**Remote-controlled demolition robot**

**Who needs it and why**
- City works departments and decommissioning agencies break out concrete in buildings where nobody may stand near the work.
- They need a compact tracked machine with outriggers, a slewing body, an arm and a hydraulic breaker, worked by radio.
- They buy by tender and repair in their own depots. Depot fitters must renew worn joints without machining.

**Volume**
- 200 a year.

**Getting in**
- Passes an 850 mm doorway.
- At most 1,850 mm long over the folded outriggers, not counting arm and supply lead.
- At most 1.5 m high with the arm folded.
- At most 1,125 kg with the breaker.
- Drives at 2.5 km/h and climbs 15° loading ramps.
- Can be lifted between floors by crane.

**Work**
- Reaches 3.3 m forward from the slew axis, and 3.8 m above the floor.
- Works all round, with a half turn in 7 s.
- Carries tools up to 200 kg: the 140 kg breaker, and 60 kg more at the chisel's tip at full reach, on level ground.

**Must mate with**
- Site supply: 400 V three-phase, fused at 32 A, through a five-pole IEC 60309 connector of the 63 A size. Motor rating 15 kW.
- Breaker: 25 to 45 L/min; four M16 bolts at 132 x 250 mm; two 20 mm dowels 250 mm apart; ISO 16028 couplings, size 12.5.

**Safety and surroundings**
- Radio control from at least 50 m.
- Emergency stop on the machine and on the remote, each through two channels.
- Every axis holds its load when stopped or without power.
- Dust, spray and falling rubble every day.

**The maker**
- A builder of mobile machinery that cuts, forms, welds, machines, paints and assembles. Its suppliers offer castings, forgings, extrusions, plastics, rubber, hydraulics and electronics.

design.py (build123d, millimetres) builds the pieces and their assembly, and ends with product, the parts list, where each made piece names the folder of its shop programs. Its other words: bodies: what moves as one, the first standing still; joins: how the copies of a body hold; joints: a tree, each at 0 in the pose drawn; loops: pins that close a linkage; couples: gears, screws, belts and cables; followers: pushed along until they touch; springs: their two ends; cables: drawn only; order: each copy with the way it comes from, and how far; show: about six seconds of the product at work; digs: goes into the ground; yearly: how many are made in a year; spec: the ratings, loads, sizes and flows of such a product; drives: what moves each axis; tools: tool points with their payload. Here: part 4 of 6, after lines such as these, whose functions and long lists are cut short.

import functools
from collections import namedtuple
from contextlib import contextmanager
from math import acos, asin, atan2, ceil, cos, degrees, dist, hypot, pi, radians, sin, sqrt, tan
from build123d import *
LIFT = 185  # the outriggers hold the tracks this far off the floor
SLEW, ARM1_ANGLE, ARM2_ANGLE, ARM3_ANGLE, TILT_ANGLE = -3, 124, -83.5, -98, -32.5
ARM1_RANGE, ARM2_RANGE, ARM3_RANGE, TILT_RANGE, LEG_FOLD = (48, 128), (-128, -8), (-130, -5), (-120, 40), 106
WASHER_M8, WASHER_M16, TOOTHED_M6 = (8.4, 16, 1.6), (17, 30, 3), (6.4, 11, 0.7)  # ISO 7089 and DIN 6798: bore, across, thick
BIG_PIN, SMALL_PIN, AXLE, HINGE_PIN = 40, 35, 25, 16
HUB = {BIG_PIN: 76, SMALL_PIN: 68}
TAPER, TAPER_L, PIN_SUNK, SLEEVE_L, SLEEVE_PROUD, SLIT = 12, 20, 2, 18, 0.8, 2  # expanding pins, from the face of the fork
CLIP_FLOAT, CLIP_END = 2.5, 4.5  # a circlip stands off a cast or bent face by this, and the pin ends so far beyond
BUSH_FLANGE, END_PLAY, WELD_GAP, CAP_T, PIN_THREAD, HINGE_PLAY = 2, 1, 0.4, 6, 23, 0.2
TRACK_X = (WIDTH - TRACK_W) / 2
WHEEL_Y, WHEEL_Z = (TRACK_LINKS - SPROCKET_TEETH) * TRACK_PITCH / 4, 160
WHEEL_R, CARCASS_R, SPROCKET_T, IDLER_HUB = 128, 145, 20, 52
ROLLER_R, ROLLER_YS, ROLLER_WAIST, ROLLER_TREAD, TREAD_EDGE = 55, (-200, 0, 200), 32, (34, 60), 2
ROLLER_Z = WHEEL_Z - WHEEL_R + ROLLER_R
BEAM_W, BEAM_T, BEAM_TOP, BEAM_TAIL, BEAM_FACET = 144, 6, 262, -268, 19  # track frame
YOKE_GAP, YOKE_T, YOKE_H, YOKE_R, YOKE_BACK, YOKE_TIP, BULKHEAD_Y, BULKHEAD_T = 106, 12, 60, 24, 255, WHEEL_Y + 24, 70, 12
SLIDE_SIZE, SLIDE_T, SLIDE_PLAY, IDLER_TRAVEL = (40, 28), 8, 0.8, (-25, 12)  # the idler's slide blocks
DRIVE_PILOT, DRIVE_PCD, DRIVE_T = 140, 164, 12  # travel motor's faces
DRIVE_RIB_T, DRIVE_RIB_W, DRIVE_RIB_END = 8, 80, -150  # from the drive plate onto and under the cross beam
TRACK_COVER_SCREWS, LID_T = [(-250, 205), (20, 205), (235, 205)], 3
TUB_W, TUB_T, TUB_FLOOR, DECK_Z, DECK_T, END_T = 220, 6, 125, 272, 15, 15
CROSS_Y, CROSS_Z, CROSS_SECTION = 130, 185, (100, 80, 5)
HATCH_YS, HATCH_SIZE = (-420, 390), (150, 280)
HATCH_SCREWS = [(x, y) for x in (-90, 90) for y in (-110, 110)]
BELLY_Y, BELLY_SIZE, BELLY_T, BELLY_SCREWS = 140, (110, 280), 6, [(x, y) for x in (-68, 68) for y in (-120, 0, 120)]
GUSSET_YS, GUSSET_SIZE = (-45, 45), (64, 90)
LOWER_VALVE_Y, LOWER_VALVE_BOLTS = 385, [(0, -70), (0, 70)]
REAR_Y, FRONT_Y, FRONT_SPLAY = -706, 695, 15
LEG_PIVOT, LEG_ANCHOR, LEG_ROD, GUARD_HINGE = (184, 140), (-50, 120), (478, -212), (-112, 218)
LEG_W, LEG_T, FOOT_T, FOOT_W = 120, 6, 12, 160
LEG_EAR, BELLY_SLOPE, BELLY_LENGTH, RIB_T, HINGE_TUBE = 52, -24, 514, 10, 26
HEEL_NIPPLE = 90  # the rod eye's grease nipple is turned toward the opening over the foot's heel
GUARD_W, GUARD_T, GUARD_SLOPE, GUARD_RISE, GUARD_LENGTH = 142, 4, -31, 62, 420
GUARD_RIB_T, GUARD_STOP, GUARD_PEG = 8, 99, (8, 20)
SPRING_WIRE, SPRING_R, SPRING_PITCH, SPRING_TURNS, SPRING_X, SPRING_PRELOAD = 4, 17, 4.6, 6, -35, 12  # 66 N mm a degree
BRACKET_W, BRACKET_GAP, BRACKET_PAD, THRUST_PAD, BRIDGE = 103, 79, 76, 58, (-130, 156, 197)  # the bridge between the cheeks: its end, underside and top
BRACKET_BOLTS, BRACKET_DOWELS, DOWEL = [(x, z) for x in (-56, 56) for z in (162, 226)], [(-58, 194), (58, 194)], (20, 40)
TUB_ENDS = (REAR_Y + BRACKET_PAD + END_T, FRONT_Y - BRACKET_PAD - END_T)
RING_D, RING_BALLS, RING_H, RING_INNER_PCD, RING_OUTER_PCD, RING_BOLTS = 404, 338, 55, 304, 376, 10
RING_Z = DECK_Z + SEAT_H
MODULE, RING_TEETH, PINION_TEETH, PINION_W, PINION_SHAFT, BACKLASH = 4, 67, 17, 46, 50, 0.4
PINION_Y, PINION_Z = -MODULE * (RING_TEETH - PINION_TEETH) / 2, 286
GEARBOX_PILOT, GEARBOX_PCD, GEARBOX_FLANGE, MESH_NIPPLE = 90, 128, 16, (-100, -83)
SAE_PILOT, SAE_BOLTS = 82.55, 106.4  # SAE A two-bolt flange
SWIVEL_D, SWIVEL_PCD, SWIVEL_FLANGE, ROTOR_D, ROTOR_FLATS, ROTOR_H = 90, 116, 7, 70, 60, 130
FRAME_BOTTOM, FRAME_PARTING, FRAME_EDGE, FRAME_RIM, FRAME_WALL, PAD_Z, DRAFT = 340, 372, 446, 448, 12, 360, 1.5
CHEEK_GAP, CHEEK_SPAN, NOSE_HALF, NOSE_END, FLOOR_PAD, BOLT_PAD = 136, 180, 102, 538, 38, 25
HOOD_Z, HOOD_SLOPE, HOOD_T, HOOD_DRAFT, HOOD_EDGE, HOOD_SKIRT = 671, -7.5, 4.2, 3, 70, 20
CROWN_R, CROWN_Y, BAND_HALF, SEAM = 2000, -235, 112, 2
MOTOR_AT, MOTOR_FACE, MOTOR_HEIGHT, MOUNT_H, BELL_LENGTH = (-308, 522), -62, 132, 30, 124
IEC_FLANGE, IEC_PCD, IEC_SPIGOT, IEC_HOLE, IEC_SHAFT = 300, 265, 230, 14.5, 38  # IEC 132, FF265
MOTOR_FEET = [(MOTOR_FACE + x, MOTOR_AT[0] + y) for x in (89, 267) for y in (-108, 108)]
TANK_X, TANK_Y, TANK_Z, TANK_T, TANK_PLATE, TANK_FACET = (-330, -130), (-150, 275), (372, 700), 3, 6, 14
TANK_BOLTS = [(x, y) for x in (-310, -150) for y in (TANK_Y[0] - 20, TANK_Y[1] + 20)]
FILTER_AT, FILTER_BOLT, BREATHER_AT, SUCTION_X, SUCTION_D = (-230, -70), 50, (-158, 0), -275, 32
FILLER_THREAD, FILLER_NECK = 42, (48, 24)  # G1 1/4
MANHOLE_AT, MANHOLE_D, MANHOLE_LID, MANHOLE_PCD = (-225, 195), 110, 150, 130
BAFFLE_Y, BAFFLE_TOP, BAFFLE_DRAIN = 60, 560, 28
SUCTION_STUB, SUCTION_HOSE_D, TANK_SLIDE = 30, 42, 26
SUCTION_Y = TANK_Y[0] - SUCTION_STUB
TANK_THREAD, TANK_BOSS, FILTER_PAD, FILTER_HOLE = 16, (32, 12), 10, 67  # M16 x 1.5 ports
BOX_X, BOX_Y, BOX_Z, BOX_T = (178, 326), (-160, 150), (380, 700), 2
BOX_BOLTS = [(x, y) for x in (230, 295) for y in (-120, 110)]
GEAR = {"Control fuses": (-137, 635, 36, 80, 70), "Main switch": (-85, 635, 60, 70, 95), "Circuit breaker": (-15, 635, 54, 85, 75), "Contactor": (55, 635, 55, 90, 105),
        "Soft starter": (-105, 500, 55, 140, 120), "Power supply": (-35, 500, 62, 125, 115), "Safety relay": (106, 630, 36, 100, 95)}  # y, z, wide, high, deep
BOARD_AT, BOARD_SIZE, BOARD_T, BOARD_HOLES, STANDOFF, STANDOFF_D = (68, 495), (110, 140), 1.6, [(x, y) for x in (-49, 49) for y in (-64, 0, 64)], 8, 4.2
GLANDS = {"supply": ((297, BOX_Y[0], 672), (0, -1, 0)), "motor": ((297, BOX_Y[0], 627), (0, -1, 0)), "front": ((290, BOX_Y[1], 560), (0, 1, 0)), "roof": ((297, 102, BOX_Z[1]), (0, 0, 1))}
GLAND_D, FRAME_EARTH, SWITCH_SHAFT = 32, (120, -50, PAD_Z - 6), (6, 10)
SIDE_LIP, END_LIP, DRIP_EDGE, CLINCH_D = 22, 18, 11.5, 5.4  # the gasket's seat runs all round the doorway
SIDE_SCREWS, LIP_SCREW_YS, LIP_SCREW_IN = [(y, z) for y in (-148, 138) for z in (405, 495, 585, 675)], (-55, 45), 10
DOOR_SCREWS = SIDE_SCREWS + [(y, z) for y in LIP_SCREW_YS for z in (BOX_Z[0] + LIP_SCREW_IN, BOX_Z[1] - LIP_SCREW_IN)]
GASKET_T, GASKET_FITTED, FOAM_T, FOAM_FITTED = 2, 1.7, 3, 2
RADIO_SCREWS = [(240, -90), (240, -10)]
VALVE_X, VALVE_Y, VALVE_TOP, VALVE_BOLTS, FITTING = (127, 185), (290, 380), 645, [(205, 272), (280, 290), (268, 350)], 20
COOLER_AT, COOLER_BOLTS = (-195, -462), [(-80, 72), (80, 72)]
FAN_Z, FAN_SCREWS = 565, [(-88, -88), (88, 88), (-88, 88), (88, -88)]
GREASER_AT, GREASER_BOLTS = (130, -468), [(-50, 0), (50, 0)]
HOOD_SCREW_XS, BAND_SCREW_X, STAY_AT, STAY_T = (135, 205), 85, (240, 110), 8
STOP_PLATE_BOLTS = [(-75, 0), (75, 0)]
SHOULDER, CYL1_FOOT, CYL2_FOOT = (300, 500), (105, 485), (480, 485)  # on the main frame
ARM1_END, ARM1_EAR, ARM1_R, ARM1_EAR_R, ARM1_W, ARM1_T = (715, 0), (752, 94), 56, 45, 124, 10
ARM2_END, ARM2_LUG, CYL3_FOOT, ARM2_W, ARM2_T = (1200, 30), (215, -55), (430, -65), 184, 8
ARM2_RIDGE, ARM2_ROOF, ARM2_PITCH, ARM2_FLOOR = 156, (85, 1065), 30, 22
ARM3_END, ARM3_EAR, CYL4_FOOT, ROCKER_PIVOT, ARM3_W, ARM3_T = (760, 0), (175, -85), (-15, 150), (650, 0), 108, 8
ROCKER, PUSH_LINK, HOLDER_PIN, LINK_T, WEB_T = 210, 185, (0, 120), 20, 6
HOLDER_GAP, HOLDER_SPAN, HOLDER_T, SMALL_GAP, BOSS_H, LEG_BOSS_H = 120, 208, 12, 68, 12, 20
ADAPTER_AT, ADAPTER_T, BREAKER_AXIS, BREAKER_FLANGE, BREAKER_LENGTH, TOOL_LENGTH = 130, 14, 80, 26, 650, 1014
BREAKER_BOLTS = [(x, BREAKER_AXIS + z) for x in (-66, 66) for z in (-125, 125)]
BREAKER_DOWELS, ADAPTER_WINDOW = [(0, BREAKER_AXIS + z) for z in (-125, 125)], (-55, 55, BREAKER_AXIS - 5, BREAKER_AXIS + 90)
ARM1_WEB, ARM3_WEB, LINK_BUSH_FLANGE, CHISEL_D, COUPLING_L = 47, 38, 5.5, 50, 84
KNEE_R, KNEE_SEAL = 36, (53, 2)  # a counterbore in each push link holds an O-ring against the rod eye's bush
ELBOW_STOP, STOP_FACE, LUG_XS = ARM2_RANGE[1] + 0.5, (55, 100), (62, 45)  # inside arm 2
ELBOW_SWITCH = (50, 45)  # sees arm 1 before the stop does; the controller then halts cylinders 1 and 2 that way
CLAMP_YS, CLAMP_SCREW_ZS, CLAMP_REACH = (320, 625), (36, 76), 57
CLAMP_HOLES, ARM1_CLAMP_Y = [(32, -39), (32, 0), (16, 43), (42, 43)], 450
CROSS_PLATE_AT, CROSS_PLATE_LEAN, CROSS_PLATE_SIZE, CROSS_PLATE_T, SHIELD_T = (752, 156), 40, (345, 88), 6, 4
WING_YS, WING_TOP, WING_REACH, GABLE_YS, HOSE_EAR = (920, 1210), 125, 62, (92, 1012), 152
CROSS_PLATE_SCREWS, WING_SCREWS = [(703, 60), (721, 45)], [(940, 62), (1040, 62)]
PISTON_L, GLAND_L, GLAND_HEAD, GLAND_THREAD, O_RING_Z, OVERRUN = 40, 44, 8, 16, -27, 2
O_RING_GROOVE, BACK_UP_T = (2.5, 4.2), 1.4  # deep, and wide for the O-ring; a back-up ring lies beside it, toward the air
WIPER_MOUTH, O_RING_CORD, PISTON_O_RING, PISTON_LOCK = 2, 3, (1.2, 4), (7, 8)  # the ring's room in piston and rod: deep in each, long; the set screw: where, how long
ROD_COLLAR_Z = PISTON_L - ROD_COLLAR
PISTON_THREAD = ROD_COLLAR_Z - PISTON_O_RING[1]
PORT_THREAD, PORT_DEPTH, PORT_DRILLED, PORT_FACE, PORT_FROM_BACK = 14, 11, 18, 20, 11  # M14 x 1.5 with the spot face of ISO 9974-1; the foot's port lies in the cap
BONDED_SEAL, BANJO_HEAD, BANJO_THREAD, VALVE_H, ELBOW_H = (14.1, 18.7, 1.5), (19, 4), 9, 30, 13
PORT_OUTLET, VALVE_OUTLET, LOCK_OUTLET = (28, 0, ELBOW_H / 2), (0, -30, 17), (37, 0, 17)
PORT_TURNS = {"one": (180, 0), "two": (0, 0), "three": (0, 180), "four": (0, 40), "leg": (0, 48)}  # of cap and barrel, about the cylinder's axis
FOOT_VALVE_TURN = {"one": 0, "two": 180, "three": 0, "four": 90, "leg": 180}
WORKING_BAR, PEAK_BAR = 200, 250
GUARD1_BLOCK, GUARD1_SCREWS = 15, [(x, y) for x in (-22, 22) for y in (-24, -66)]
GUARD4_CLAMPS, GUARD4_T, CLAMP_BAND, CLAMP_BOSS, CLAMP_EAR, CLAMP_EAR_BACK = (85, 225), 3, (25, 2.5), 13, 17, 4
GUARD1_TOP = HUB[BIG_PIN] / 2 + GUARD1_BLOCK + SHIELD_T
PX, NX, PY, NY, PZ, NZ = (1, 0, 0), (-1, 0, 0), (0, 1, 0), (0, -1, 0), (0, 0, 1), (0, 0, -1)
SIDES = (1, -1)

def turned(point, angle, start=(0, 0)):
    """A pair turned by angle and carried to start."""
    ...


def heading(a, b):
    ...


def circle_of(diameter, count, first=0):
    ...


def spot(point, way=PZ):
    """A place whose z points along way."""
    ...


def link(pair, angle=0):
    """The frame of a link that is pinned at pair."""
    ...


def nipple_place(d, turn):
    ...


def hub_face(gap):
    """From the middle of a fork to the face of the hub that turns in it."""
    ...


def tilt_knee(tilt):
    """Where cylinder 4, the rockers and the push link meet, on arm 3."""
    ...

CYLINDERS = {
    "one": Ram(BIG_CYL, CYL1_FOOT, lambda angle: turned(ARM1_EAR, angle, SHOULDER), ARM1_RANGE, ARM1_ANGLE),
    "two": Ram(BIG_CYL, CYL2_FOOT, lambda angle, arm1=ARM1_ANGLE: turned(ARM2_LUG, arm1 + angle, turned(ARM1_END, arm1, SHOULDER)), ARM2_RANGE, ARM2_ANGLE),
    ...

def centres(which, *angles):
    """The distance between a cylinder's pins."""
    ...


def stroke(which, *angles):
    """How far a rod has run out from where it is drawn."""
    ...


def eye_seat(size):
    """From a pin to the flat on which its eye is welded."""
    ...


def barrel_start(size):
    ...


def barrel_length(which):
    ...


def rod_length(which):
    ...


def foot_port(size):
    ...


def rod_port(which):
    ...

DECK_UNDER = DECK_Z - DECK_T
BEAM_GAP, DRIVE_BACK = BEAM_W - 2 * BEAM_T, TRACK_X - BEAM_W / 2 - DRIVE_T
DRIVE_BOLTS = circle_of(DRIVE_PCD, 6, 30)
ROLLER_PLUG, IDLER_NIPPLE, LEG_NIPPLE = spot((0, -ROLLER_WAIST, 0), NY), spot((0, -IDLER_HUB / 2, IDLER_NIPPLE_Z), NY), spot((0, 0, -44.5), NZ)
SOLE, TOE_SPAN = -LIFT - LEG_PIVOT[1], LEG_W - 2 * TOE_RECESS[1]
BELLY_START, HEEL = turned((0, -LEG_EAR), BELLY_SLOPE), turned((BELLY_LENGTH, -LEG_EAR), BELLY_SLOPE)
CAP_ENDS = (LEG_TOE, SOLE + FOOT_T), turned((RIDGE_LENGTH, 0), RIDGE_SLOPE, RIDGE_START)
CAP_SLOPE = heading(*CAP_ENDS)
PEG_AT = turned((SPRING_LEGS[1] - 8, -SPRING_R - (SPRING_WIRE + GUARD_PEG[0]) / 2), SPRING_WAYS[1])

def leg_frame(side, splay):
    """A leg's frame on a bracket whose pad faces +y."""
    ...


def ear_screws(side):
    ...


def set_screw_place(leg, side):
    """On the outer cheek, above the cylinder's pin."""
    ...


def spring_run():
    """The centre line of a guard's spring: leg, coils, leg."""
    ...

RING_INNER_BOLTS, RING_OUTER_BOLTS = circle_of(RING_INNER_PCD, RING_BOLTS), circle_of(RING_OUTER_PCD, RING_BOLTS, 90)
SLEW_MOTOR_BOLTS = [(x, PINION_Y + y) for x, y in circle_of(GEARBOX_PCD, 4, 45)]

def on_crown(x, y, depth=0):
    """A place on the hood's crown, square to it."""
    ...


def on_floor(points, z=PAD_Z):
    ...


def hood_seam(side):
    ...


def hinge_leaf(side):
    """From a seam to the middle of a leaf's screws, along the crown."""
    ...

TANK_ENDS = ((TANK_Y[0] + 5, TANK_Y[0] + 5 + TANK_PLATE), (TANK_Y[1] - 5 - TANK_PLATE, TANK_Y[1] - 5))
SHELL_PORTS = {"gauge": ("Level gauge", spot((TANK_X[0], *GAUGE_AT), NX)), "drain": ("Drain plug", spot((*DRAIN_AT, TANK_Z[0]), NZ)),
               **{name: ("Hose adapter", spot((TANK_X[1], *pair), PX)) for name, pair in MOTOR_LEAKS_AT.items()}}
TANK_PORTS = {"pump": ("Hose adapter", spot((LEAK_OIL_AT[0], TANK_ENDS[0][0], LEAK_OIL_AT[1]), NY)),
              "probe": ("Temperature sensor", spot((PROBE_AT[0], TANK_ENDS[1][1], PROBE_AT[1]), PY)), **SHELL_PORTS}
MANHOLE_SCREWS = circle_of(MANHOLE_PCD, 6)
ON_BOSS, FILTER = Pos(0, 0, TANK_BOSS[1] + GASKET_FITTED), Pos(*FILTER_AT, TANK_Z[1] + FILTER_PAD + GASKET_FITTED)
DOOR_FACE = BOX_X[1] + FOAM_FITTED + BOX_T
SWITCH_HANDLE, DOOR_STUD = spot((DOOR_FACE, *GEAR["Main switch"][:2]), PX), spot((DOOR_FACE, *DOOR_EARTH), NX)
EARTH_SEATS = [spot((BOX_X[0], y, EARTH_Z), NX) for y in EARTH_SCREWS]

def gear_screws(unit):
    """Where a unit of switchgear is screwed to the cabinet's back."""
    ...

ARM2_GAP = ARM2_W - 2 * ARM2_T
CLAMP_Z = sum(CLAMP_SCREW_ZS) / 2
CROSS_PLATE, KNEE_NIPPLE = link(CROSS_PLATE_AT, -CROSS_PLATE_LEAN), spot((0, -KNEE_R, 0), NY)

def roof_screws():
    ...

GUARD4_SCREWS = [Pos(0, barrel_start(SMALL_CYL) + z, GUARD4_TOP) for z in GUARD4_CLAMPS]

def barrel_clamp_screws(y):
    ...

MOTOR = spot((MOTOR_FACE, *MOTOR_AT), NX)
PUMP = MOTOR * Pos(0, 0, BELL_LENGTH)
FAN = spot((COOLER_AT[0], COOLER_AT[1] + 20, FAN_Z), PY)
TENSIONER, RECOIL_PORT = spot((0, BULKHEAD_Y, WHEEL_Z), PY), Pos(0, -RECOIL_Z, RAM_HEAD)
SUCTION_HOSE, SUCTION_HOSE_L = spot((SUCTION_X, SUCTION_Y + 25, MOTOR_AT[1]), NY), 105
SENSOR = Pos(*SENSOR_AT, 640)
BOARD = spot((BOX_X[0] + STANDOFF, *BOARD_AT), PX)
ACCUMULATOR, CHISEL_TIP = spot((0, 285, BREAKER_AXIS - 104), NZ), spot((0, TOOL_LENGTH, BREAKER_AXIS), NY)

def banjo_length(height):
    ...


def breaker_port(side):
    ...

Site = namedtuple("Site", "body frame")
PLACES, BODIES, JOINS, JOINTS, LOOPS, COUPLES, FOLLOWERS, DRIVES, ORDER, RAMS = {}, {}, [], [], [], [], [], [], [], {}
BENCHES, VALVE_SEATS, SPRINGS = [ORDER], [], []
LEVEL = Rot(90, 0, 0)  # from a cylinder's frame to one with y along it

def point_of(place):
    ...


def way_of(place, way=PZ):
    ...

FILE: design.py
def fit(piece, site, place=Location(), way=PZ, travel=150, step=None, **joins):
    """Sets a copy on a body. It comes in along way, in its own frame, or with the copy before it if way is None. Each other word is a kind of join."""
    place = site.frame * place
    PLACES.setdefault(piece, []).append(place)
    name = f"{piece}-{len(PLACES[piece])}"
    BODIES.setdefault(site.body, []).append(name)
    JOINS.extend([name, other, kind] for kind, others in joins.items() for other in ([others] if isinstance(others, str) else others))
    if way is None:
        BENCHES[-1][-1]["put"].append(name)
    else:
        BENCHES[-1].append({"put": [name], **(step or {"from": way_of(place, way), "travel": travel})} if BENCHES[-1] else {"put": [name]})
    return name


def path(site, *moves):
    return {"path": [way_of(site.frame, move) for move in moves]}


def screw(piece, site, places, travel=70):
    for place in places:
        fit(piece, site, place, travel=travel)


@contextmanager
def built_aside(name, frame, way=PZ, travel=0, step=None):
    BENCHES.append([])
    yield
    ORDER.append({"group": name, "steps": BENCHES.pop()})
    BENCHES[-1].append({"put": ["@" + name], **(step or {"from": way_of(frame, way), "travel": travel})})


def hinge(name, on, moves, limits=None, axis=PX, at=Location(), **more):
    JOINTS.append({"name": name, "type": "hinge", "on": on.body, "moves": moves.body, "at": point_of(moves.frame * at), "axis": way_of(moves.frame, axis), **({"range": list(limits)} if limits else {}), **more})


def pin_end(pair, x):
    """A place on a pivot's axis that faces away from the middle."""
    return spot((x, *pair), PX if x >= 0 else NX)


def bush(piece, d, site, place, seat, flange=BUSH_FLANGE):
    housing = fit(piece, site, place, travel=60, press=seat)
    fit(f"Dust seal {d}", site, place * Pos(0, 0, flange - 0.2), travel=10, press=housing)


def bushes(d, site, place, gap, seat, piece=None):
    for turn in (0, 180):
        bush(piece or f"Bush {d}", d, site, place * Rot(turn, 0, 0) * Pos(0, 0, hub_face(gap)), seat)


def line_hub(d, site, place, gap, hub, nipple=0):
    bushes(d, site, place, gap, hub)
    fit("Grease nipple", site, place * nipple_place(d, nipple), travel=12)


def pin(d, span, site, pair, side=1):
    """An expanding pin through a fork; it goes in toward that side, and can be drawn to either."""
    fit(f"Pin {d}x{span}", site, spot((0, *pair), (-side, 0, 0)), travel=span + 2)
    for s in SIDES:
        face = pin_end(pair, s * span / 2)
        fit(f"Taper sleeve {d}", site, face, travel=20)
        fit(f"Pin cap {d}", site, face * Pos(0, 0, SLEEVE_PROUD), travel=20)
        fit("Bolt M12x25", site, face * Pos(0, 0, SLEEVE_PROUD + CAP_T), travel=30)


def clip_pin(piece, d, span, site, pair, side):
    shaft = fit(piece, site, pin_end(pair, side * span / 2), travel=span + 10)
    fit(f"Shim {d}", site, pin_end(pair, -side * (span / 2 + 0.2)), travel=12)
    fit(f"Circlip {d}", site, pin_end(pair, -side * (span / 2 + CLIP_FLOAT + 0.05)), travel=10, snap=shaft)


def swing(which, angle_of):
    """How far a link turns each way, from where it is drawn, while a cylinder runs through its stroke."""
    (low, high), drawn = CYLINDERS[which][3:]
    angles = [angle_of(low + (high - low) * k / 24) - angle_of(drawn) for k in range(25)]
    return -ceil(-min(*angles, 0)), ceil(max(*angles, 0))


def cylinder(name, which, on, to, gaps, way, pushes, speed, moves=None):
    """Builds a cylinder between two links, with its joints and its drive. Gives the sites of its barrel and its rod."""
    size, foot, eye, limits, drawn = CYLINDERS[which]
    frame = on.frame * link(foot, heading(foot, eye(drawn))) * Rot(-90, 0, 0)
    barrel, rod = Site(f"{name} barrel", frame), Site(f"{name} rod", frame * Pos(0, 0, centres(which, drawn)))
    start, root = Pos(0, 0, barrel_start(size)), Pos(0, 0, -eye_seat(size) - rod_length(which))
    mouth, foot_eye, rod_eye = start * Pos(0, 0, barrel_length(which)), spot((0, 0, 0), PX), spot((0, 0, 0), NX)
    # Either side of an arm cylinder can carry the load, so each has its holding valve; a leg's foot side has a lock valve. The other side's line pilots each one open
    holding = ("Holding valve", VALVE_H, spot(VALVE_OUTLET, NY))
    fitted, rod_turn = ([("Lock valve", VALVE_H, spot(LOCK_OUTLET, PX)), ("Port elbow", ELBOW_H, spot(PORT_OUTLET, PX))], 180) if which == "leg" else ([holding] * 2, -90)
    eye_piece, nipple = ("Leg rod eye", HEEL_NIPPLE) if which == "leg" else (f"Eye {size.pin}x{gaps[1]}", 0)
    cap_place, tube_place = (start * Rot(0, 0, turn) for turn in PORT_TURNS[which])
    faces = cap_place * foot_port(size), tube_place * rod_port(which) * Pos(0, 0, PORT_DEPTH)
    seats = [face * Pos(0, 0, BONDED_SEAL[2]) * Rot(0, 0, turn) for face, turn in zip(faces, (FOOT_VALVE_TURN[which], rod_turn))]
    with built_aside(name, frame, way, 200, moves and path(barrel, *moves)):
        tube = fit(f"Barrel {which}", barrel, tube_place)
        fit("Port boss", barrel, tube_place * rod_port(which), travel=30, weld=tube)  # the tube is then honed, while both its ends are open
        with built_aside(f"{name} cap", frame, NZ, 30):
            cap = fit(f"Cylinder cap {size.bore}", barrel, cap_place, weld=tube)
            hub = fit(f"Eye {size.pin}x{gaps[0]}", barrel, foot_eye, NY, 30, weld=cap)
        line_hub(size.pin, barrel, foot_eye, gaps[0], hub)
        with built_aside(f"{name} rod", frame, PZ, barrel_length(which) + 20):
            bar = fit(f"Piston rod {which}", rod, root)
            hub = fit(eye_piece, rod, rod_eye, NY, 30, weld=bar)
            if which == "one":
                fit("Guard block", rod, LEVEL * Pos(0, 0, HUB[BIG_PIN] / 2), travel=30, weld=hub)
            line_hub(size.pin, rod, rod_eye, gaps[1], hub, nipple)
            with built_aside(f"{name} gland", frame, NZ, barrel_length(which) + 20):
                fit(f"Gland {size.bore}", barrel, mouth)
                fit(f"Rod seal {size.rod}", barrel, mouth, step={"in_place": "opened"})  # seals are closed rings, folded or stretched into their grooves
                fit(f"Wiper {size.rod}", barrel, mouth, step={"in_place": "opened"})
                fit(f"Back-up ring {size.bore}", barrel, mouth * Pos(0, 0, O_RING_Z + O_RING_GROOVE[1] / 2), step={"in_place": "opened"})
                fit(f"O-ring {size.bore - 5}x3", barrel, mouth * Pos(0, 0, O_RING_Z), step={"in_place": "opened"})
            fit(f"O-ring {size.piston_thread - 2.5}x3", rod, root * Pos(0, 0, (ROD_COLLAR_Z + PISTON_THREAD) / 2), step={"in_place": "opened"})
            piston = fit(f"Piston {size.bore}", rod, root, NZ, 50)
            fit("Set screw M6x8", rod, root * spot((0, size.piston_thread / 2 + PISTON_LOCK[1], PISTON_LOCK[0]), PY), travel=25)
            fit(f"Piston seal {size.bore}", rod, root, step={"in_place": "opened"})
        for seat, (fitting, height, _) in zip(seats, fitted):
            for piece, z in (("Bonded seal", -BONDED_SEAL[2]), (fitting, 0), ("Bonded seal", height), (f"Banjo bolt M14x{banjo_length(height):g}", height + BONDED_SEAL[2])):
                fit(piece, barrel, seat * Pos(0, 0, z), travel=50)
        if which == "four":  # its guard is clamped on, so that nothing cuts into the pressure wall
            for band in (start * Pos(0, 0, z) for z in GUARD4_CLAMPS):
                fit("Barrel clamp", barrel, band, NY, 60, clamp=tube)
                fit("Barrel strap", barrel, band, PY, 60, clamp=tube)
                screw("Button screw M6x16", barrel, [band * place for place in barrel_clamp_screws(CLAMP_EAR_BACK)])
    low, high = swing(which, lambda angle: heading(foot, eye(angle)))
    if which == "two":  # it leans with arm 1 as well
        low, high = (a + b for a, b in zip((low, high), swing("one", lambda angle: heading(foot, eye(drawn, angle)))))
    hinge(f"{name} swing", on, barrel, (low, high))
    JOINTS.append({"name": f"{name} stroke", "type": "slide", "on": barrel.body, "moves": rod.body, "at": point_of(frame * mouth), "axis": way_of(frame), "range": sorted(stroke(which, angle) for angle in limits)})
    LOOPS.append({"between": [rod.body, to.body], "at": point_of(rod.frame), "axis": way_of(frame, PX)})
    RAMS[name] = [Site(barrel.body, frame * seat * outlet) for seat, (*_, outlet) in zip(seats, fitted)] + [barrel]
    VALVE_SEATS.append((which, barrel, *seats))
    drive(f"{name} stroke", [tube, piston], round(WORKING_BAR / 10 * pi / 4 * (size.bore**2 - (0 if pushes else size.rod**2)), -2), speed)
    return barrel, rod


def drive(joint, by, rated, speed, **more):
    """The motors have spring brakes; on a cylinder, "brake" stands for its holding or check valves."""
    DRIVES.append({"joint": joint, "by": by, "rated": rated, "peak": rated * PEAK_BAR / WORKING_BAR, "speed": speed, "brake": True, **more})

def rocker_angle(tilt):
    return heading(ROCKER_PIVOT, tilt_knee(tilt))


def push_link_angle(tilt):
    return heading(tilt_knee(tilt), turned(HOLDER_PIN, tilt, ARM3_END)) - rocker_angle(tilt)


CHASSIS = Site("chassis", Pos(0, 0, LIFT))
UPPER = Site("upper body", CHASSIS.frame * Rot(0, 0, SLEW))
ARM1 = Site("arm one", UPPER.frame * link(SHOULDER, ARM1_ANGLE))
ARM2 = Site("arm two", ARM1.frame * link(ARM1_END, ARM2_ANGLE))
ARM3 = Site("arm three", ARM2.frame * link(ARM2_END, ARM3_ANGLE))
TOOL = Site("tool", ARM3.frame * link(ARM3_END, TILT_ANGLE))
ROCKERS = Site("rockers", ARM3.frame * link(ROCKER_PIVOT, rocker_angle(TILT_ANGLE)))
PUSHER = Site("push link", ROCKERS.frame * link((ROCKER, 0), push_link_angle(TILT_ANGLE)))
LEAD = Site("plug", UPPER.frame)
BRACKETS = {"rear": (Pos(0, REAR_Y), 0), "front": (Pos(0, FRONT_Y) * Rot(0, 0, 180), FRONT_SPLAY)}
HAND = {1: "right", -1: "left"}


def from_pose(limits, drawn):
    return sorted(round(v - drawn, 1) for v in limits)


def build_chassis():
    tub = fit("Chassis tub", CHASSIS)
    deck = fit("Deck", CHASSIS, Pos(0, 0, DECK_Z), weld=tub)
    fit("Ring seat", CHASSIS, Pos(0, 0, DECK_Z), weld=deck)
    for s, y in zip((-1, 1), TUB_ENDS):
        fit("End plate", CHASSIS, Pos(0, y + s * END_T / 2), (0, s, 0), weld=[tub, deck])
    for s in SIDES:
        for y in GUSSET_YS:
            fit("Deck gusset", CHASSIS, Pos(s * TUB_W / 2, y, DECK_UNDER) * Rot(0, 0, 90 - 90 * s), PX, weld=[tub, deck])
        beams = [fit("Cross beam", CHASSIS, Pos(s * TUB_W / 2, y, CROSS_Z) * Rot(0, 0, 90 - 90 * s), PX, weld=tub) for y in (-CROSS_Y, CROSS_Y)]
        with built_aside(f"{HAND[s]} track frame", CHASSIS.frame, (s, 0, 0), 100):
            frame = fit("Track frame", CHASSIS, Pos(s * TRACK_X, 0), weld=beams)
            fit("Bulkhead", CHASSIS, Pos(s * TRACK_X, BULKHEAD_Y), NZ, 200, weld=frame)
            plate = fit("Drive plate", CHASSIS, Pos(s * (DRIVE_BACK + DRIVE_T / 2), 0), (-s, 0, 0), weld=frame)
        for up, rib in zip(SIDES, ("Upper drive rib", "Lower drive rib")):
            place = Pos(s * DRIVE_BACK, 0, CROSS_Z + up * (CROSS_SECTION[1] + DRIVE_RIB_T) / 2) * Rot(0, 90 + 90 * s, 0)
            fit(rib, CHASSIS, place, step=path(CHASSIS, (-s * 5, 0, up * 150)), weld=[plate, beams[0]])


def build_outriggers(end):
    place, splay = BRACKETS[end]
    base = Site(CHASSIS.body, CHASSIS.frame * place)
    with built_aside(f"{end} bracket", base.frame, NY, 100):
        bracket = fit(f"{end.title()} bracket", base)
        for s in SIDES:
            bushes(SMALL_PIN, base, leg_frame(s, splay) * pin_end((0, 0), 0), LEG_W - 2 * LEG_T, bracket)
            fit("Grease nipple", base, leg_frame(s, splay) * LEG_NIPPLE, travel=12)
            if end == "rear":
                fit("Hinge plate", base, Rot(0, 0, 90 - 90 * s), PY, 30)
                screw("Button screw M6x25", base, ear_screws(s), 30)
        for s in SIDES:
            for k in SIDES:  # the cylinder's bushes are turned so that the set screw passes through
                fit("Leg bush", base, leg_frame(s, splay) * link(LEG_ANCHOR, -25) * pin_end((0, 0), k * BRACKET_W / 2), travel=30, press=bracket)
        for x, z in BRACKET_DOWELS:  # they take the twist when one foot carries more than the other
            fit("Dowel", base, spot((x, BRACKET_PAD + END_T - DOWEL[1], z), PY), travel=40, press=bracket)
    screw("Bolt M16x45", base, [spot((x, BRACKET_PAD + END_T, z), PY) for x, z in BRACKET_BOLTS], 160)
    for s in SIDES:
        name, frame = f"{end} {HAND[s if end == 'rear' else -s]}", base.frame * leg_frame(s, splay)
        fixed, leg, guard = Site(CHASSIS.body, frame), Site(f"{name} leg", frame), Site(f"{name} guard", frame * link(GUARD_HINGE, GUARD_SLOPE))
        hinge(f"{name} outrigger", fixed, leg, (0, LEG_FOLD))
        with built_aside(f"{name} leg", frame, (0, 1, 0.2), 300):
            shell, toes = fit("Leg", leg), []
            for k in SIDES:
                fit("Leg boss", leg, pin_end((0, 0), k * LEG_W / 2), travel=20, weld=shell)
                toes.append(fit("Toe boss", leg, pin_end(LEG_ROD, k * (LEG_W / 2 - LEG_T)) * Rot(180, 0, 0), travel=20, weld=shell))
            fit("Leg belly", leg, link(BELLY_START, BELLY_SLOPE) * Pos(0, 0, 4), NZ, weld=shell)
            fit("Foot", leg, Pos(0, 0, SOLE), NZ, weld=shell)
            fit("Leg cap", leg, link(CAP_ENDS[0], CAP_SLOPE), PY, weld=shell)
            for k, toe in zip(SIDES, toes):
                fit("Leg bush", leg, pin_end(LEG_ROD, k * TOE_SPAN / 2), travel=30, press=toe)
            cylinder(f"{name} cylinder", "leg", fixed, leg, (SMALL_GAP, SMALL_GAP), NZ, pushes=True, speed=52)
            clip_pin("Leg rod pin", SMALL_PIN, TOE_SPAN, leg, LEG_ROD, s)
        pin(SMALL_PIN, LEG_W + 2 * LEG_BOSS_H, leg, (0, 0), s)
        fit("Flush pin", fixed, pin_end(LEG_ANCHOR, s * BRACKET_W / 2))
        fit("Set screw M6x16", base, set_screw_place(leg_frame(s, splay), s), travel=30)
        with built_aside(f"{name} guard", guard.frame, PZ, 200):
            rib = fit("Guard rib", guard)
            fit("Guard hinge", guard, pin_end((0, 0), 0), NY, 40, weld=rib)
            fit("Guard peg", guard, spot((GUARD_RIB_T / 2, *PEG_AT), NX), travel=20, press=rib)
            coil = link(GUARD_HINGE) * spot((SPRING_X, 0, 0), PX)
            tips = [point_of(frame * coil * Pos(edge @ end)) for end, edge in enumerate(spring_run()[::2])]
            SPRINGS.append({"copy": fit("Guard spring", Site(guard.body, frame), coil, NZ, 40), "from": [fixed.body, tips[0]], "to": [guard.body, tips[1]]})
            fit("Leg guard", guard, weld=rib)
        clip_pin("Guard pin", HINGE_PIN, BRACKET_W, fixed, GUARD_HINGE, s)
        hinge(f"{name} guard", fixed, guard, (0, GUARD_STOP))
        FOLLOWERS.append({"joint": f"{name} guard", "between": [rib, shell], "toward": -1})


def drive_seat(side):
    return spot((-side * BEAM_W / 2, -WHEEL_Y, WHEEL_Z), (side, 0, 0))


def build_track(s):
    name, middle, out = HAND[s], Site(CHASSIS.body, CHASSIS.frame * Pos(s * TRACK_X, 0)), (s, 0, 0)
    seat = drive_seat(s)
    wheel = Site(f"{name} sprocket", middle.frame * seat)
    motor, hub = fit("Travel motor", middle, seat, travel=250), fit("Travel hub", wheel, way=None)
    screw("Bolt M10x25", middle, [seat * spot((*p, -DRIVE_T), NZ) for p in DRIVE_BOLTS])
    sprocket = fit("Sprocket", wheel, Pos(0, 0, BEAM_W / 2))
    screw("Cap screw M10x30", wheel, on_floor(DRIVE_BOLTS, (BEAM_W + SPROCKET_T) / 2))
    hinge(f"{name} track", middle, wheel, axis=(0, 0, -s), at=Pos(0, 0, BEAM_W / 2))
    drive(f"{name} track", [motor, hub], 600, 330)
    idler, centre = Site(f"{name} idler", middle.frame * spot((0, WHEEL_Y, WHEEL_Z), out)), (WHEEL_Y, WHEEL_Z)
    with built_aside(f"{name} idler unit", middle.frame, PY, 450):
        fit("Yoke", middle, Pos(0, 0, WHEEL_Z))
        fit("Tensioner", middle, TENSIONER, NZ)
        fit("Recoil accumulator", middle, TENSIONER * RECOIL_PORT, travel=20)
        fit("Bolt M12x25", middle, spot((0, YOKE_BACK + YOKE_T, WHEEL_Z), PY))
        with built_aside(f"{name} idler", middle.frame, PY, 200):
            rim = fit("Idler", idler)
            bushes(AXLE, idler, Location(), YOKE_GAP, fit("Idler hub", idler, weld=rim), "Idler bush")
            fit("Grease nipple", idler, IDLER_NIPPLE)
            fit("Idler axle", middle, pin_end(centre, 0))
    fit("Bolt M12x25", middle, spot((0, BULKHEAD_Y - BULKHEAD_T, WHEEL_Z), NY), travel=30)
    for piece, x in (("Idler slide", YOKE_GAP / 2 + YOKE_T), ("Cap screw M12x35", YOKE_GAP / 2 + YOKE_T + SLIDE_T)):
        screw(piece, middle, [pin_end(centre, k * x) for k in SIDES], 45)
    hinge(f"{name} idler", middle, idler, axis=(0, 0, -s))
    for k, y in enumerate(ROLLER_YS, 1):
        roller = Site(f"{name} roller {k}", middle.frame * spot((0, y, ROLLER_Z), out))
        with built_aside(roller.body, middle.frame, NZ, 120):
            bushes(AXLE, roller, Location(), BEAM_GAP, fit("Roller", roller))
            fit("Set screw M6x8", roller, ROLLER_PLUG)
            fit("Roller axle", middle, pin_end((y, ROLLER_Z), 0))
        screw("Bolt M12x25", middle, [pin_end((y, ROLLER_Z), side * BEAM_W / 2) for side in SIDES], 30)
        hinge(roller.body, middle, roller, axis=(0, 0, -s))
    track = fit("Rubber track", middle, Pos(0, 0, WHEEL_Z), step={"in_place": "wound"})  # it is endless, and is levered on with the idler drawn back
    COUPLES.append({"follows": f"{name} idler", "drive": f"{name} track", "between": [rim, sprocket], "belt": track})
    fit("Track cover", middle, Pos(s * (BEAM_W + LID_T) / 2, 0), out)
    screw("Button screw M6x10", middle, [pin_end(p, s * (BEAM_W / 2 + LID_T)) for p in TRACK_COVER_SCREWS])


def build_slew():
    deck = Pos(0, 0, DECK_Z)
    fit("Lower valves", CHASSIS, Pos(0, LOWER_VALVE_Y, TUB_FLOOR + TUB_T), travel=300)
    screw("Bolt M10x20", CHASSIS, [spot((x, LOWER_VALVE_Y + y, TUB_FLOOR), NZ) for x, y in LOWER_VALVE_BOLTS])
    fit("Swivel housing", CHASSIS, deck, travel=300)
    fit("Swivel rotor", UPPER, deck, None)
    screw("Bolt M8x20", CHASSIS, on_floor(circle_of(SWIVEL_PCD, 4, 45), DECK_Z + SWIVEL_FLANGE))
    for y in HATCH_YS:
        fit("Hatch", CHASSIS, Pos(0, y, DECK_Z))
        screw("Button screw M8x16", CHASSIS, [Pos(0, y) * place for place in on_floor(HATCH_SCREWS, DECK_Z + LID_T)])
    belly = spot((0, BELLY_Y, TUB_FLOOR), NZ)
    fit("Belly plate", CHASSIS, belly)
    screw("Button screw M8x12", CHASSIS, [belly * place for place in on_floor(BELLY_SCREWS, BELLY_T)])
    ring = fit("Slew ring inner", CHASSIS, Pos(0, 0, RING_Z), travel=200)
    fit("Slew ring outer", UPPER, Pos(0, 0, RING_Z), None)
    screw("Cap screw M12x60", CHASSIS, on_floor(RING_INNER_BOLTS, RING_Z + RING_H - 18))
    fit("Main frame", UPPER, travel=200)
    screw("Bolt M12x45", UPPER, on_floor(RING_OUTER_BOLTS))
    fit("Washer M8", UPPER, Pos(FRAME_EARTH))
    fit("Bolt M8x20", UPPER, Pos(FRAME_EARTH) * Pos(0, 0, WASHER_M8[2]))
    fit("Swivel stop", UPPER, Pos(0, 0, PAD_Z))
    screw("Bolt M8x20", UPPER, on_floor(STOP_PLATE_BOLTS, PAD_Z + WEB_T))
    shaft, seat = Site("slew pinion", UPPER.frame * Pos(0, PINION_Y) * Rot(0, 0, -90 - SLEW * RING_TEETH / PINION_TEETH)), Pos(0, PINION_Y, PAD_Z)
    motor, pinion = fit("Slew motor", UPPER, seat, travel=300), fit("Slew motor shaft", shaft, Pos(0, 0, PAD_Z), None)
    screw("Cap screw M12x35", UPPER, on_floor(SLEW_MOTOR_BOLTS, PAD_Z + GEARBOX_FLANGE), 280)
    fit("Grease nipple", UPPER, Pos(*MESH_NIPPLE, PAD_Z))  # for the teeth
    # The body turns all round with the outriggers down, and with them folded while arm 1 leans back
    hinge("slew", CHASSIS, UPPER, axis=PZ, at=Pos(0, 0, RING_Z + RING_H / 2))
    hinge("slew pinion", UPPER, shaft, axis=PZ, at=Pos(0, 0, PAD_Z))
    COUPLES.append({"follows": "slew pinion", "drive": "slew", "ratio": -RING_TEETH / PINION_TEETH, "between": [pinion, ring]})
    drive("slew", [motor, pinion], 2000, 36)  # 108 N m x 5 x 67 / 17 x 0.95; the brake's 150 N m hold 2950 N m, a 15 degree slope at full reach


def build_arm_one():
    inner, hubs = ARM1_W - 2 * ARM1_T, (((0, 0), CHEEK_GAP, -90), (ARM1_END, ARM2_GAP, 60))
    with built_aside("arm one", ARM1.frame, PY, 300):
        left = fit("Arm one side", ARM1, Pos((ARM1_T - ARM1_W) / 2, 0))
        webs = [fit("Arm one web", ARM1, Pos(0, 0, s * ARM1_WEB), PX, weld=left) for s in SIDES]
        plates = [fit("Arm one side", ARM1, Pos((ARM1_W - ARM1_T) / 2, 0), PX, weld=webs), left]
        tubes = [fit(f"Hub {BIG_PIN}x{gap}", ARM1, pin_end(pair, 0) * Rot(0, 0, turn), weld=plates) for pair, gap, turn in hubs]
        for s, plate in zip(SIDES, plates):
            fit("Arm one boss", ARM1, pin_end(ARM1_EAR, s * ARM1_W / 2), weld=plate)
        for (pair, gap, turn), tube in zip(hubs, tubes):
            line_hub(BIG_PIN, ARM1, pin_end(pair, 0) * Rot(0, 0, turn), gap, tube)
    pin(BIG_PIN, CHEEK_SPAN, UPPER, SHOULDER)
    hinge("arm 1", UPPER, ARM1, from_pose(ARM1_RANGE, ARM1_ANGLE))
    _, rod = cylinder("cylinder 1", "one", UPPER, ARM1, (CHEEK_GAP, inner), PZ, pushes=False, speed=80, moves=[(0, 0, 165), (0, -200, 200)])
    pin(BIG_PIN, CHEEK_SPAN, UPPER, CYL1_FOOT)  # drawn to the right, with the cabinet lifted off its mounts; the shoulder's to the left, past the tank
    pin(BIG_PIN, ARM1_W + 2 * BOSS_H, ARM1, ARM1_EAR)
    fit("Rod guard", rod, LEVEL, step=path(rod, (0, -20, 0), (0, -60, 200)))
    screw("Button screw M8x16", rod, [LEVEL * Pos(*p, GUARD1_TOP) for p in GUARD1_SCREWS])
    clamps(ARM1, ARM1_W, ARM1_CLAMP_Y, 0)


def clamp_place(side, width, y, z):
    return Pos(side * width / 2, y, z) * Rot(0, 0, 90 - 90 * side)


def clamps(site, width, y, z):
    for s in SIDES:
        fit("Hose clamp", site, clamp_place(s, width, y, z), PX)
        screw("Cap screw M8x65", site, [pin_end((y, z + at - CLAMP_Z), s * (width / 2 + CLAMP_REACH)) for at in CLAMP_SCREW_ZS])


def build_arm_two():
    span, lugs = ARM2_W + 2 * BOSS_H, {}
    with built_aside("arm two", ARM2.frame, PY, 300):
        shell = fit("Arm two", ARM2)
        gables = [fit(piece, ARM2, Pos(0, y), NZ, 300, weld=shell) for piece, y in zip(("Arm two gable", "Arm two front gable"), GABLE_YS)]
        in_line = [Pos(s * (ARM1_W - ARM1_T) / 2, 0) for s in SIDES]
        backing = [fit("Stop rib", ARM2, place, NZ, 300, weld=[shell, gables[0]]) for place in in_line]
        floor = fit("Arm two floor", ARM2, Pos(0, 0, ARM2_FLOOR), NZ, weld=[shell, *gables, *backing])
        for s, place in zip(SIDES, in_line):
            fit("Elbow stop", ARM2, place, NY, weld=gables[0])
            for piece, x in zip(("Rod lug", "Anchor lug"), LUG_XS):
                lugs[piece, s] = fit(piece, ARM2, Pos(s * x, 0), NZ, weld=floor)
        for piece, pair, lug in (("Fork boss", (0, 0), None), ("Fork boss", ARM2_END, None), ("Lug boss", ARM2_LUG, "Rod lug"), ("Anchor boss", CYL3_FOOT, "Anchor lug")):
            for s in SIDES:
                fit(piece, ARM2, pin_end(pair, s * ARM2_W / 2), weld=[shell, lugs[lug, s]] if lug else shell)
        through_panel("Elbow switch", "Panel nut M12", pin_end(ELBOW_SWITCH, -ARM2_W / 2), ARM2_T, ARM2)
        fit("Cross plate", ARM2, CROSS_PLATE)
        screw("Button screw M6x10", ARM2, roof_screws())
        for s in SIDES:
            fit(f"Hose wing {HAND[s]}", ARM2, way=(s, 0, 0))
            screw("Button screw M8x12", ARM2, [pin_end(p, s * (ARM2_W / 2 + SHIELD_T)) for p in WING_SCREWS])
            screw("Button screw M8x16", ARM2, [pin_end(p, s * (ARM2_W / 2 + CROSS_PLATE_T)) for p in CROSS_PLATE_SCREWS])
        for y in CLAMP_YS:
            clamps(ARM2, ARM2_W, y, CLAMP_Z)
    pin(BIG_PIN, span, ARM2, (0, 0))
    hinge("arm 2", ARM1, ARM2, from_pose(ARM2_RANGE, ARM2_ANGLE))  # for arm 1 as it stands; the further that leans out, the less the elbow folds
    cylinder("cylinder 2", "two", UPPER, ARM2, (CHEEK_GAP, ARM1_W - 2 * ARM1_T), (0, 1, -0.5), pushes=True, speed=80)
    pin(BIG_PIN, CHEEK_SPAN, UPPER, CYL2_FOOT)
    pin(BIG_PIN, span, ARM2, ARM2_LUG)


def build_arm_three():
    span, hubs = ARM3_W + 2 * BOSS_H, ((BIG_PIN, (0, 0), ARM2_GAP, -90), (SMALL_PIN, ROCKER_PIVOT, HOLDER_GAP, 180), (BIG_PIN, ARM3_END, HOLDER_GAP, 90))
    with built_aside("arm three", ARM2.frame, PY, 400):
        left = fit("Arm three side", ARM3, Pos((ARM3_T - ARM3_W) / 2, 0))
        tubes = [fit(f"Hub {d}x{gap}", ARM3, pin_end(pair, 0) * Rot(0, 0, turn), weld=left) for d, pair, gap, turn in hubs]
        plates = [fit("Arm three side", ARM3, Pos((ARM3_W - ARM3_T) / 2, 0), PX, weld=tubes), left]
        for s in SIDES:  # the box is closed after the hubs are welded from inside
            fit("Arm three web", ARM3, Pos(0, 0, s * ARM3_WEB), (0, 0, s), 200, weld=[*plates, tubes[0], tubes[-1]])
        for s, plate in zip(SIDES, plates):
            for pair in (ARM3_EAR, CYL4_FOOT):
                fit("Ear boss", ARM3, pin_end(pair, s * ARM3_W / 2), weld=plate)
        for (d, pair, gap, turn), tube in zip(hubs, tubes):
            line_hub(d, ARM3, pin_end(pair, 0) * Rot(0, 0, turn), gap, tube)
    pin(BIG_PIN, ARM2_W + 2 * BOSS_H, ARM2, ARM2_END)
    hinge("arm 3", ARM2, ARM3, from_pose(ARM3_RANGE, ARM3_ANGLE))
    cylinder("cylinder 3", "three", ARM2, ARM3, (SMALL_GAP, SMALL_GAP), (0, 1, -0.5), pushes=True, speed=100)
    pin(SMALL_PIN, ARM2_W + 2 * BOSS_H, ARM2, CYL3_FOOT)
    pin(SMALL_PIN, span, ARM3, ARM3_EAR)


def build_tool():
    with built_aside("tool holder", TOOL.frame, PY, 200):
        plate = fit("Adapter plate", TOOL, Pos(0, ADAPTER_AT))
        fit("Holder bridge", TOOL, Pos(0, ADAPTER_AT), NY, weld=plate)
        for s in SIDES:
            cheek = fit("Holder cheek", TOOL, Pos(s * (HOLDER_SPAN - HOLDER_T) / 2, 0), NY, weld=plate)
            for pair in ((0, 0), HOLDER_PIN):
                fit("Holder boss", TOOL, pin_end(pair, s * (HOLDER_SPAN / 2 - HOLDER_T)) * Rot(180, 0, 0), travel=30, weld=cheek)
        for x, z in BREAKER_DOWELS:
            fit("Dowel", TOOL, spot((x, ADAPTER_AT, z), PY), travel=40, press=plate)
    pin(BIG_PIN, HOLDER_SPAN, TOOL, (0, 0))
    hinge("tool tilt", ARM3, TOOL, from_pose(TILT_RANGE, TILT_ANGLE))
    with built_aside("push link", PUSHER.frame, PZ, 200):
        place = pin_end((PUSH_LINK, 0), 0) * Rot(0, 0, 180)
        hub = fit(f"Hub {BIG_PIN}x{HOLDER_GAP}", PUSHER, place)
        sides = [Rot(0, turn, 0) * Pos((SMALL_GAP + LINK_T) / 2, 0) for turn in (0, 180)]
        bars = [fit("Push link", PUSHER, side, NY, weld=hub) for side in sides]
        line_hub(BIG_PIN, PUSHER, place, HOLDER_GAP, hub)
        for side, bar in zip(sides, bars):
            bush("Link bush", SMALL_PIN, PUSHER, side * pin_end((0, 0), LINK_T / 2), bar, LINK_BUSH_FLANGE)
            fit("O-ring 45x3", PUSHER, side * pin_end((0, 0), (KNEE_SEAL[1] - LINK_T - END_PLAY / 2) / 2), travel=10)
            fit("Grease nipple", PUSHER, side * KNEE_NIPPLE, travel=12)
    pin(BIG_PIN, HOLDER_SPAN, TOOL, HOLDER_PIN)
    hinge("rockers", ARM3, ROCKERS, swing("four", rocker_angle))
    hinge("push link", ROCKERS, PUSHER, swing("four", push_link_angle))
    LOOPS.append({"between": [PUSHER.body, TOOL.body], "at": point_of(TOOL.frame * link(HOLDER_PIN)), "axis": way_of(TOOL.frame, PX)})
    barrel, _ = cylinder("cylinder 4", "four", ARM3, ROCKERS, (SMALL_GAP, SMALL_GAP), NY, pushes=False, speed=100)
    pin(SMALL_PIN, ARM3_W + 2 * BOSS_H, ARM3, CYL4_FOOT)
    fit("Tilt guard", barrel, LEVEL, travel=100)
    screw("Button screw M8x12", barrel, [LEVEL * place for place in GUARD4_SCREWS])
    for s in SIDES:
        fit("Rocker", ROCKERS, Pos(s * (HOLDER_GAP + LINK_T) / 2, 0), (s, 0, 0))
    for pair in ((0, 0), (ROCKER, 0)):
        pin(SMALL_PIN, HOLDER_GAP + 2 * LINK_T, ROCKERS, pair)
    with built_aside("breaker", TOOL.frame, PY, 100):
        fit("Breaker", TOOL)
        fit("Accumulator cover", TOOL, ACCUMULATOR, None)
        fit("Chisel", TOOL, CHISEL_TIP, None)
        screw("Tool coupling", TOOL, map(breaker_port, SIDES), 16)
    for x, z in BREAKER_BOLTS:
        head, nut, aside = spot((x, ADAPTER_AT, z), NY), spot((x, ADAPTER_AT + ADAPTER_T + BREAKER_FLANGE, z), PY), (0, 0, z - BREAKER_AXIS)
        fit("Washer M16", TOOL, head, step=path(TOOL, (0, -30, 0), aside))
        fit("Bolt M16x70", TOOL, head * Pos(0, 0, WASHER_M16[2]), step=path(TOOL, (0, -72, 0), aside))
        fit("Washer M16", TOOL, nut, travel=30)
        fit("Lock nut M16", TOOL, nut * Pos(0, 0, WASHER_M16[2]), travel=30)


def build_power_unit():
    with built_aside("cooler", UPPER.frame, PZ, 400):
        fit("Oil cooler", UPPER, Pos(*COOLER_AT))
        fit("Fan", UPPER, FAN)
        screw("Button screw M6x16", UPPER, [FAN * place for place in on_floor(FAN_SCREWS, 4)])
    screw("Bolt M8x20", UPPER, [Pos(*COOLER_AT) * place for place in on_floor(COOLER_BOLTS, PAD_Z + 6)], 400)
    for place in on_floor(MOTOR_FEET):
        fit("Motor mount", UPPER, place)
    with built_aside("power unit", UPPER.frame, PZ, 120):
        fit("Electric motor", UPPER, MOTOR)
        fit("Coupling", UPPER, MOTOR)
        fit("Bell housing", UPPER, MOTOR)
        for x, y in circle_of(IEC_PCD, 4, 45):
            fit("Bolt M12x45", UPPER, MOTOR * Pos(x, y, 16), travel=70)
            fit("Nut M12", UPPER, MOTOR * spot((x, y, -14), NZ), travel=18)
        fit("Pump", UPPER, PUMP)
        screw("Cap screw M10x30", UPPER, [PUMP * Pos(s * SAE_BOLTS / 2, 0, 14) for s in SIDES], 32)
    for x, y in MOTOR_FEET:
        fit("Lock nut M10", UPPER, Pos(x, y, PAD_Z + MOUNT_H + 14), step=path(UPPER, (0, 0, 18), (0, (y - MOTOR_AT[0]) / 4, 0), (0, 0, 300)))
    fit("Grease pump", UPPER, Pos(*GREASER_AT, PAD_Z), travel=400)
    screw("Bolt M8x20", UPPER, [Pos(*GREASER_AT) * place for place in on_floor(GREASER_BOLTS, PAD_Z + 6)])
    with built_aside("valve bank", UPPER.frame, PZ, 350):
        fit("Valve bank", UPPER)
        fit("Pressure sensor", UPPER, SENSOR)
    screw("Bolt M10x25", UPPER, on_floor(VALVE_BOLTS, PAD_Z + 10))


def stay_place(side):
    seat = on_crown(side * STAY_AT[0], STAY_AT[1], HOOD_T + 0.15).position
    return Pos(seat.X, seat.Y, TANK_Z[1]) * Rot(0, 0, heading((0, CROWN_Y), (seat.X, seat.Y)) - 90)

def build_tank():
    top = TANK_Z[1]
    with built_aside("tank", UPPER.frame, step=path(UPPER, (0, TANK_SLIDE, 0), (0, 0, 350))):
        shell = fit("Tank shell", UPPER)
        baffle = fit("Tank baffle", UPPER, Pos(0, BAFFLE_Y), travel=330, weld=shell)
        rear = fit("Tank rear", UPPER, Pos(0, TANK_ENDS[0][0]), NY, weld=shell)
        pipe = fit("Suction pipe", UPPER, Pos(SUCTION_X, SUCTION_Y, MOTOR_AT[1]), PY, TANK_Y[1] - SUCTION_Y + 5, weld=[rear, baffle])
        ends = [rear, fit("Tank front", UPPER, Pos(0, TANK_ENDS[1][0]), PY, weld=shell)]
        lid = fit("Tank top", UPPER, Pos(0, 0, top), weld=[shell, *ends])
        for (_, y), turn in zip(TANK_BOLTS, (0, 180)):
            fit("Tank foot", UPPER, Pos(sum(TANK_X) / 2, y, PAD_Z) * Rot(0, 0, turn), NZ, weld=shell)
        fit("Hood stay", UPPER, stay_place(-1), weld=lid)
        fit("Filter pad", UPPER, Pos(*FILTER_AT, top), weld=lid)
        fit("Filler neck", UPPER, Pos(*BREATHER_AT, top), weld=lid)
        for (_, place), wall in zip(TANK_PORTS.values(), (*ends, *[shell] * len(SHELL_PORTS))):
            fit("Tank boss", UPPER, place, weld=wall)
        fit("Filter gasket", UPPER, Pos(*FILTER_AT, top + FILTER_PAD))
        fit("Return filter", UPPER, FILTER)
        screw("Bolt M8x20", UPPER, [FILTER * Pos(s * FILTER_BOLT, 0, 10) for s in SIDES])
        fit("Breather", UPPER, Pos(*BREATHER_AT, top + FILLER_NECK[1]))
        fit("Cover gasket", UPPER, Pos(*MANHOLE_AT, top), travel=30)
        fit("Cleaning cover", UPPER, Pos(*MANHOLE_AT, top + GASKET_FITTED), travel=30)
        screw("Button screw M6x16", UPPER, [Pos(*MANHOLE_AT) * place for place in on_floor(MANHOLE_SCREWS, top + GASKET_FITTED + TANK_PLATE)], 30)
        for piece, place in TANK_PORTS.values():
            fit("Sealing washer", UPPER, place * Pos(0, 0, TANK_BOSS[1]))
            fit(piece, UPPER, place * ON_BOSS)
        suction = fit("Suction hose", UPPER, SUCTION_HOSE, travel=40, clamp=[pipe, "Pump-1"])
        for z in (12, SUCTION_HOSE_L - 12):
            fit("Hose clip", UPPER, SUCTION_HOSE * Pos(0, 0, z), clamp=suction)
    screw("Bolt M10x25", UPPER, on_floor(TANK_BOLTS, TANK_Z[0]), 400)


def through_panel(piece, nut, place, wall, site=UPPER, step=None):
    """A part with a threaded neck, and its nut behind the wall."""
    fit(piece, site, place, travel=60)
    fit(nut, site, place * spot((0, 0, -wall), NZ), travel=45, step=step)


def switchgear(units, step=None):
    for unit in units:
        fit(unit, UPPER, Pos(BOX_X[0] + BOX_T, 0), PX, step=step)
        screw("Button screw M5x10", UPPER, [spot((BOX_X[0], *p), NX) for p in gear_screws(unit)])


def build_cabinet():
    behind_glands, *others = GEAR
    for place in on_floor(BOX_BOLTS):
        fit("Cabinet mount", UPPER, place)
    with built_aside("cabinet", UPPER.frame, PZ, 350):
        box = fit("Cabinet", UPPER)
        ends = fit("Cabinet floor", UPPER, Pos(0, 0, BOX_Z[0] + BOX_T), NZ, weld=box), fit("Cabinet roof", UPPER, Pos(0, 0, BOX_Z[1]), weld=box)
        places = Pos(BOX_X[1], 0, BOX_Z[0]), Pos(BOX_X[1], sum(BOX_Y), BOX_Z[1]) * Rot(180, 0, 0)
        lips = [fit("Cabinet lip", UPPER, place, PX, 30, weld=[box, end]) for place, end in zip(places, ends)]
        fit("Hood stay", UPPER, stay_place(1), weld=ends[1])
        for point in BOARD_HOLES:
            fit("Standoff", UPPER, BOARD * Pos(*point, -STANDOFF), NZ, press=box)
        for y, z in DOOR_SCREWS:
            rise = z - sum(BOX_Z) / 2
            sheet = box if (y, z) in SIDE_SCREWS else lips[rise > 0]
            fit("Clinch nut", UPPER, spot((BOX_X[1] - BOX_T, y, z), NX), step=path(UPPER, (-10, 0, 0), (0, -y / 4, -rise / 4), (60, 0, 0)), press=sheet)
        switchgear([behind_glands], path(UPPER, (10, 30, 0), (200, 0, 0)))
        for point, way in GLANDS.values():
            through_panel("Cable gland", "Panel nut M32", spot(point, way), BOX_T, step=path(UPPER, Vector(way) * -45, (0, 0, -END_LIP), (80, 0, 0)))
        fit("Earth bar", UPPER, way=PX)  # the paint is masked under it, and under each toothed washer
        screw("Toothed washer", UPPER, EARTH_SEATS)
        screw("Button screw M6x10", UPPER, [seat * Pos(0, 0, TOOTHED_M6[2]) for seat in EARTH_SEATS])
        fit("Radio receiver", UPPER, Pos(0, 0, BOX_Z[1]))
        screw("Button screw M5x10", UPPER, [spot((*p, BOX_Z[1] - BOX_T), NZ) for p in RADIO_SCREWS], 35)
        fit("Controller board", UPPER, BOARD)
        screw("Button screw M3x6", UPPER, [BOARD * place for place in on_floor(BOARD_HOLES, BOARD_T)])
        switchgear(others)
    for x, y in BOX_BOLTS:
        fit("Lock nut M8", UPPER, Pos(x, y, BOX_Z[0] + BOX_T), step=path(UPPER, (0, 0, 23), (BOX_X[1] + 12 - x, -y / 2, 0), (0, 0, 320)))
    fit("Door gasket", UPPER, Pos(BOX_X[1], 0), travel=350, glue=box)
    with built_aside("cabinet door", UPPER.frame, step=path(UPPER, (17, 0, 0), (0, 0, 350))):
        fit("Stud M6", UPPER, DOOR_STUD, NZ, press=fit("Cabinet door", UPPER, Pos(BOX_X[1] + FOAM_FITTED, 0)))
        fit("Toothed washer", UPPER, DOOR_STUD * Pos(0, 0, BOX_T))
        fit("Nut M6", UPPER, DOOR_STUD * Pos(0, 0, BOX_T + TOOTHED_M6[2]))
    screw("Button screw M4x10", UPPER, [pin_end(p, DOOR_FACE) for p in DOOR_SCREWS], 12)
    fit("Switch handle", UPPER, SWITCH_HANDLE)
    fit("Button screw M3x6", UPPER, SWITCH_HANDLE * Pos(0, 0, SWITCH_SHAFT[1] + 2))


def nut_plate(seam, leaf, sheet):
    fit("Nut plate", UPPER, hood_seam(seam) * hinge_leaf(leaf) * Pos(0, 0, -HOOD_T - 0.16), NZ, 30, glue=sheet)
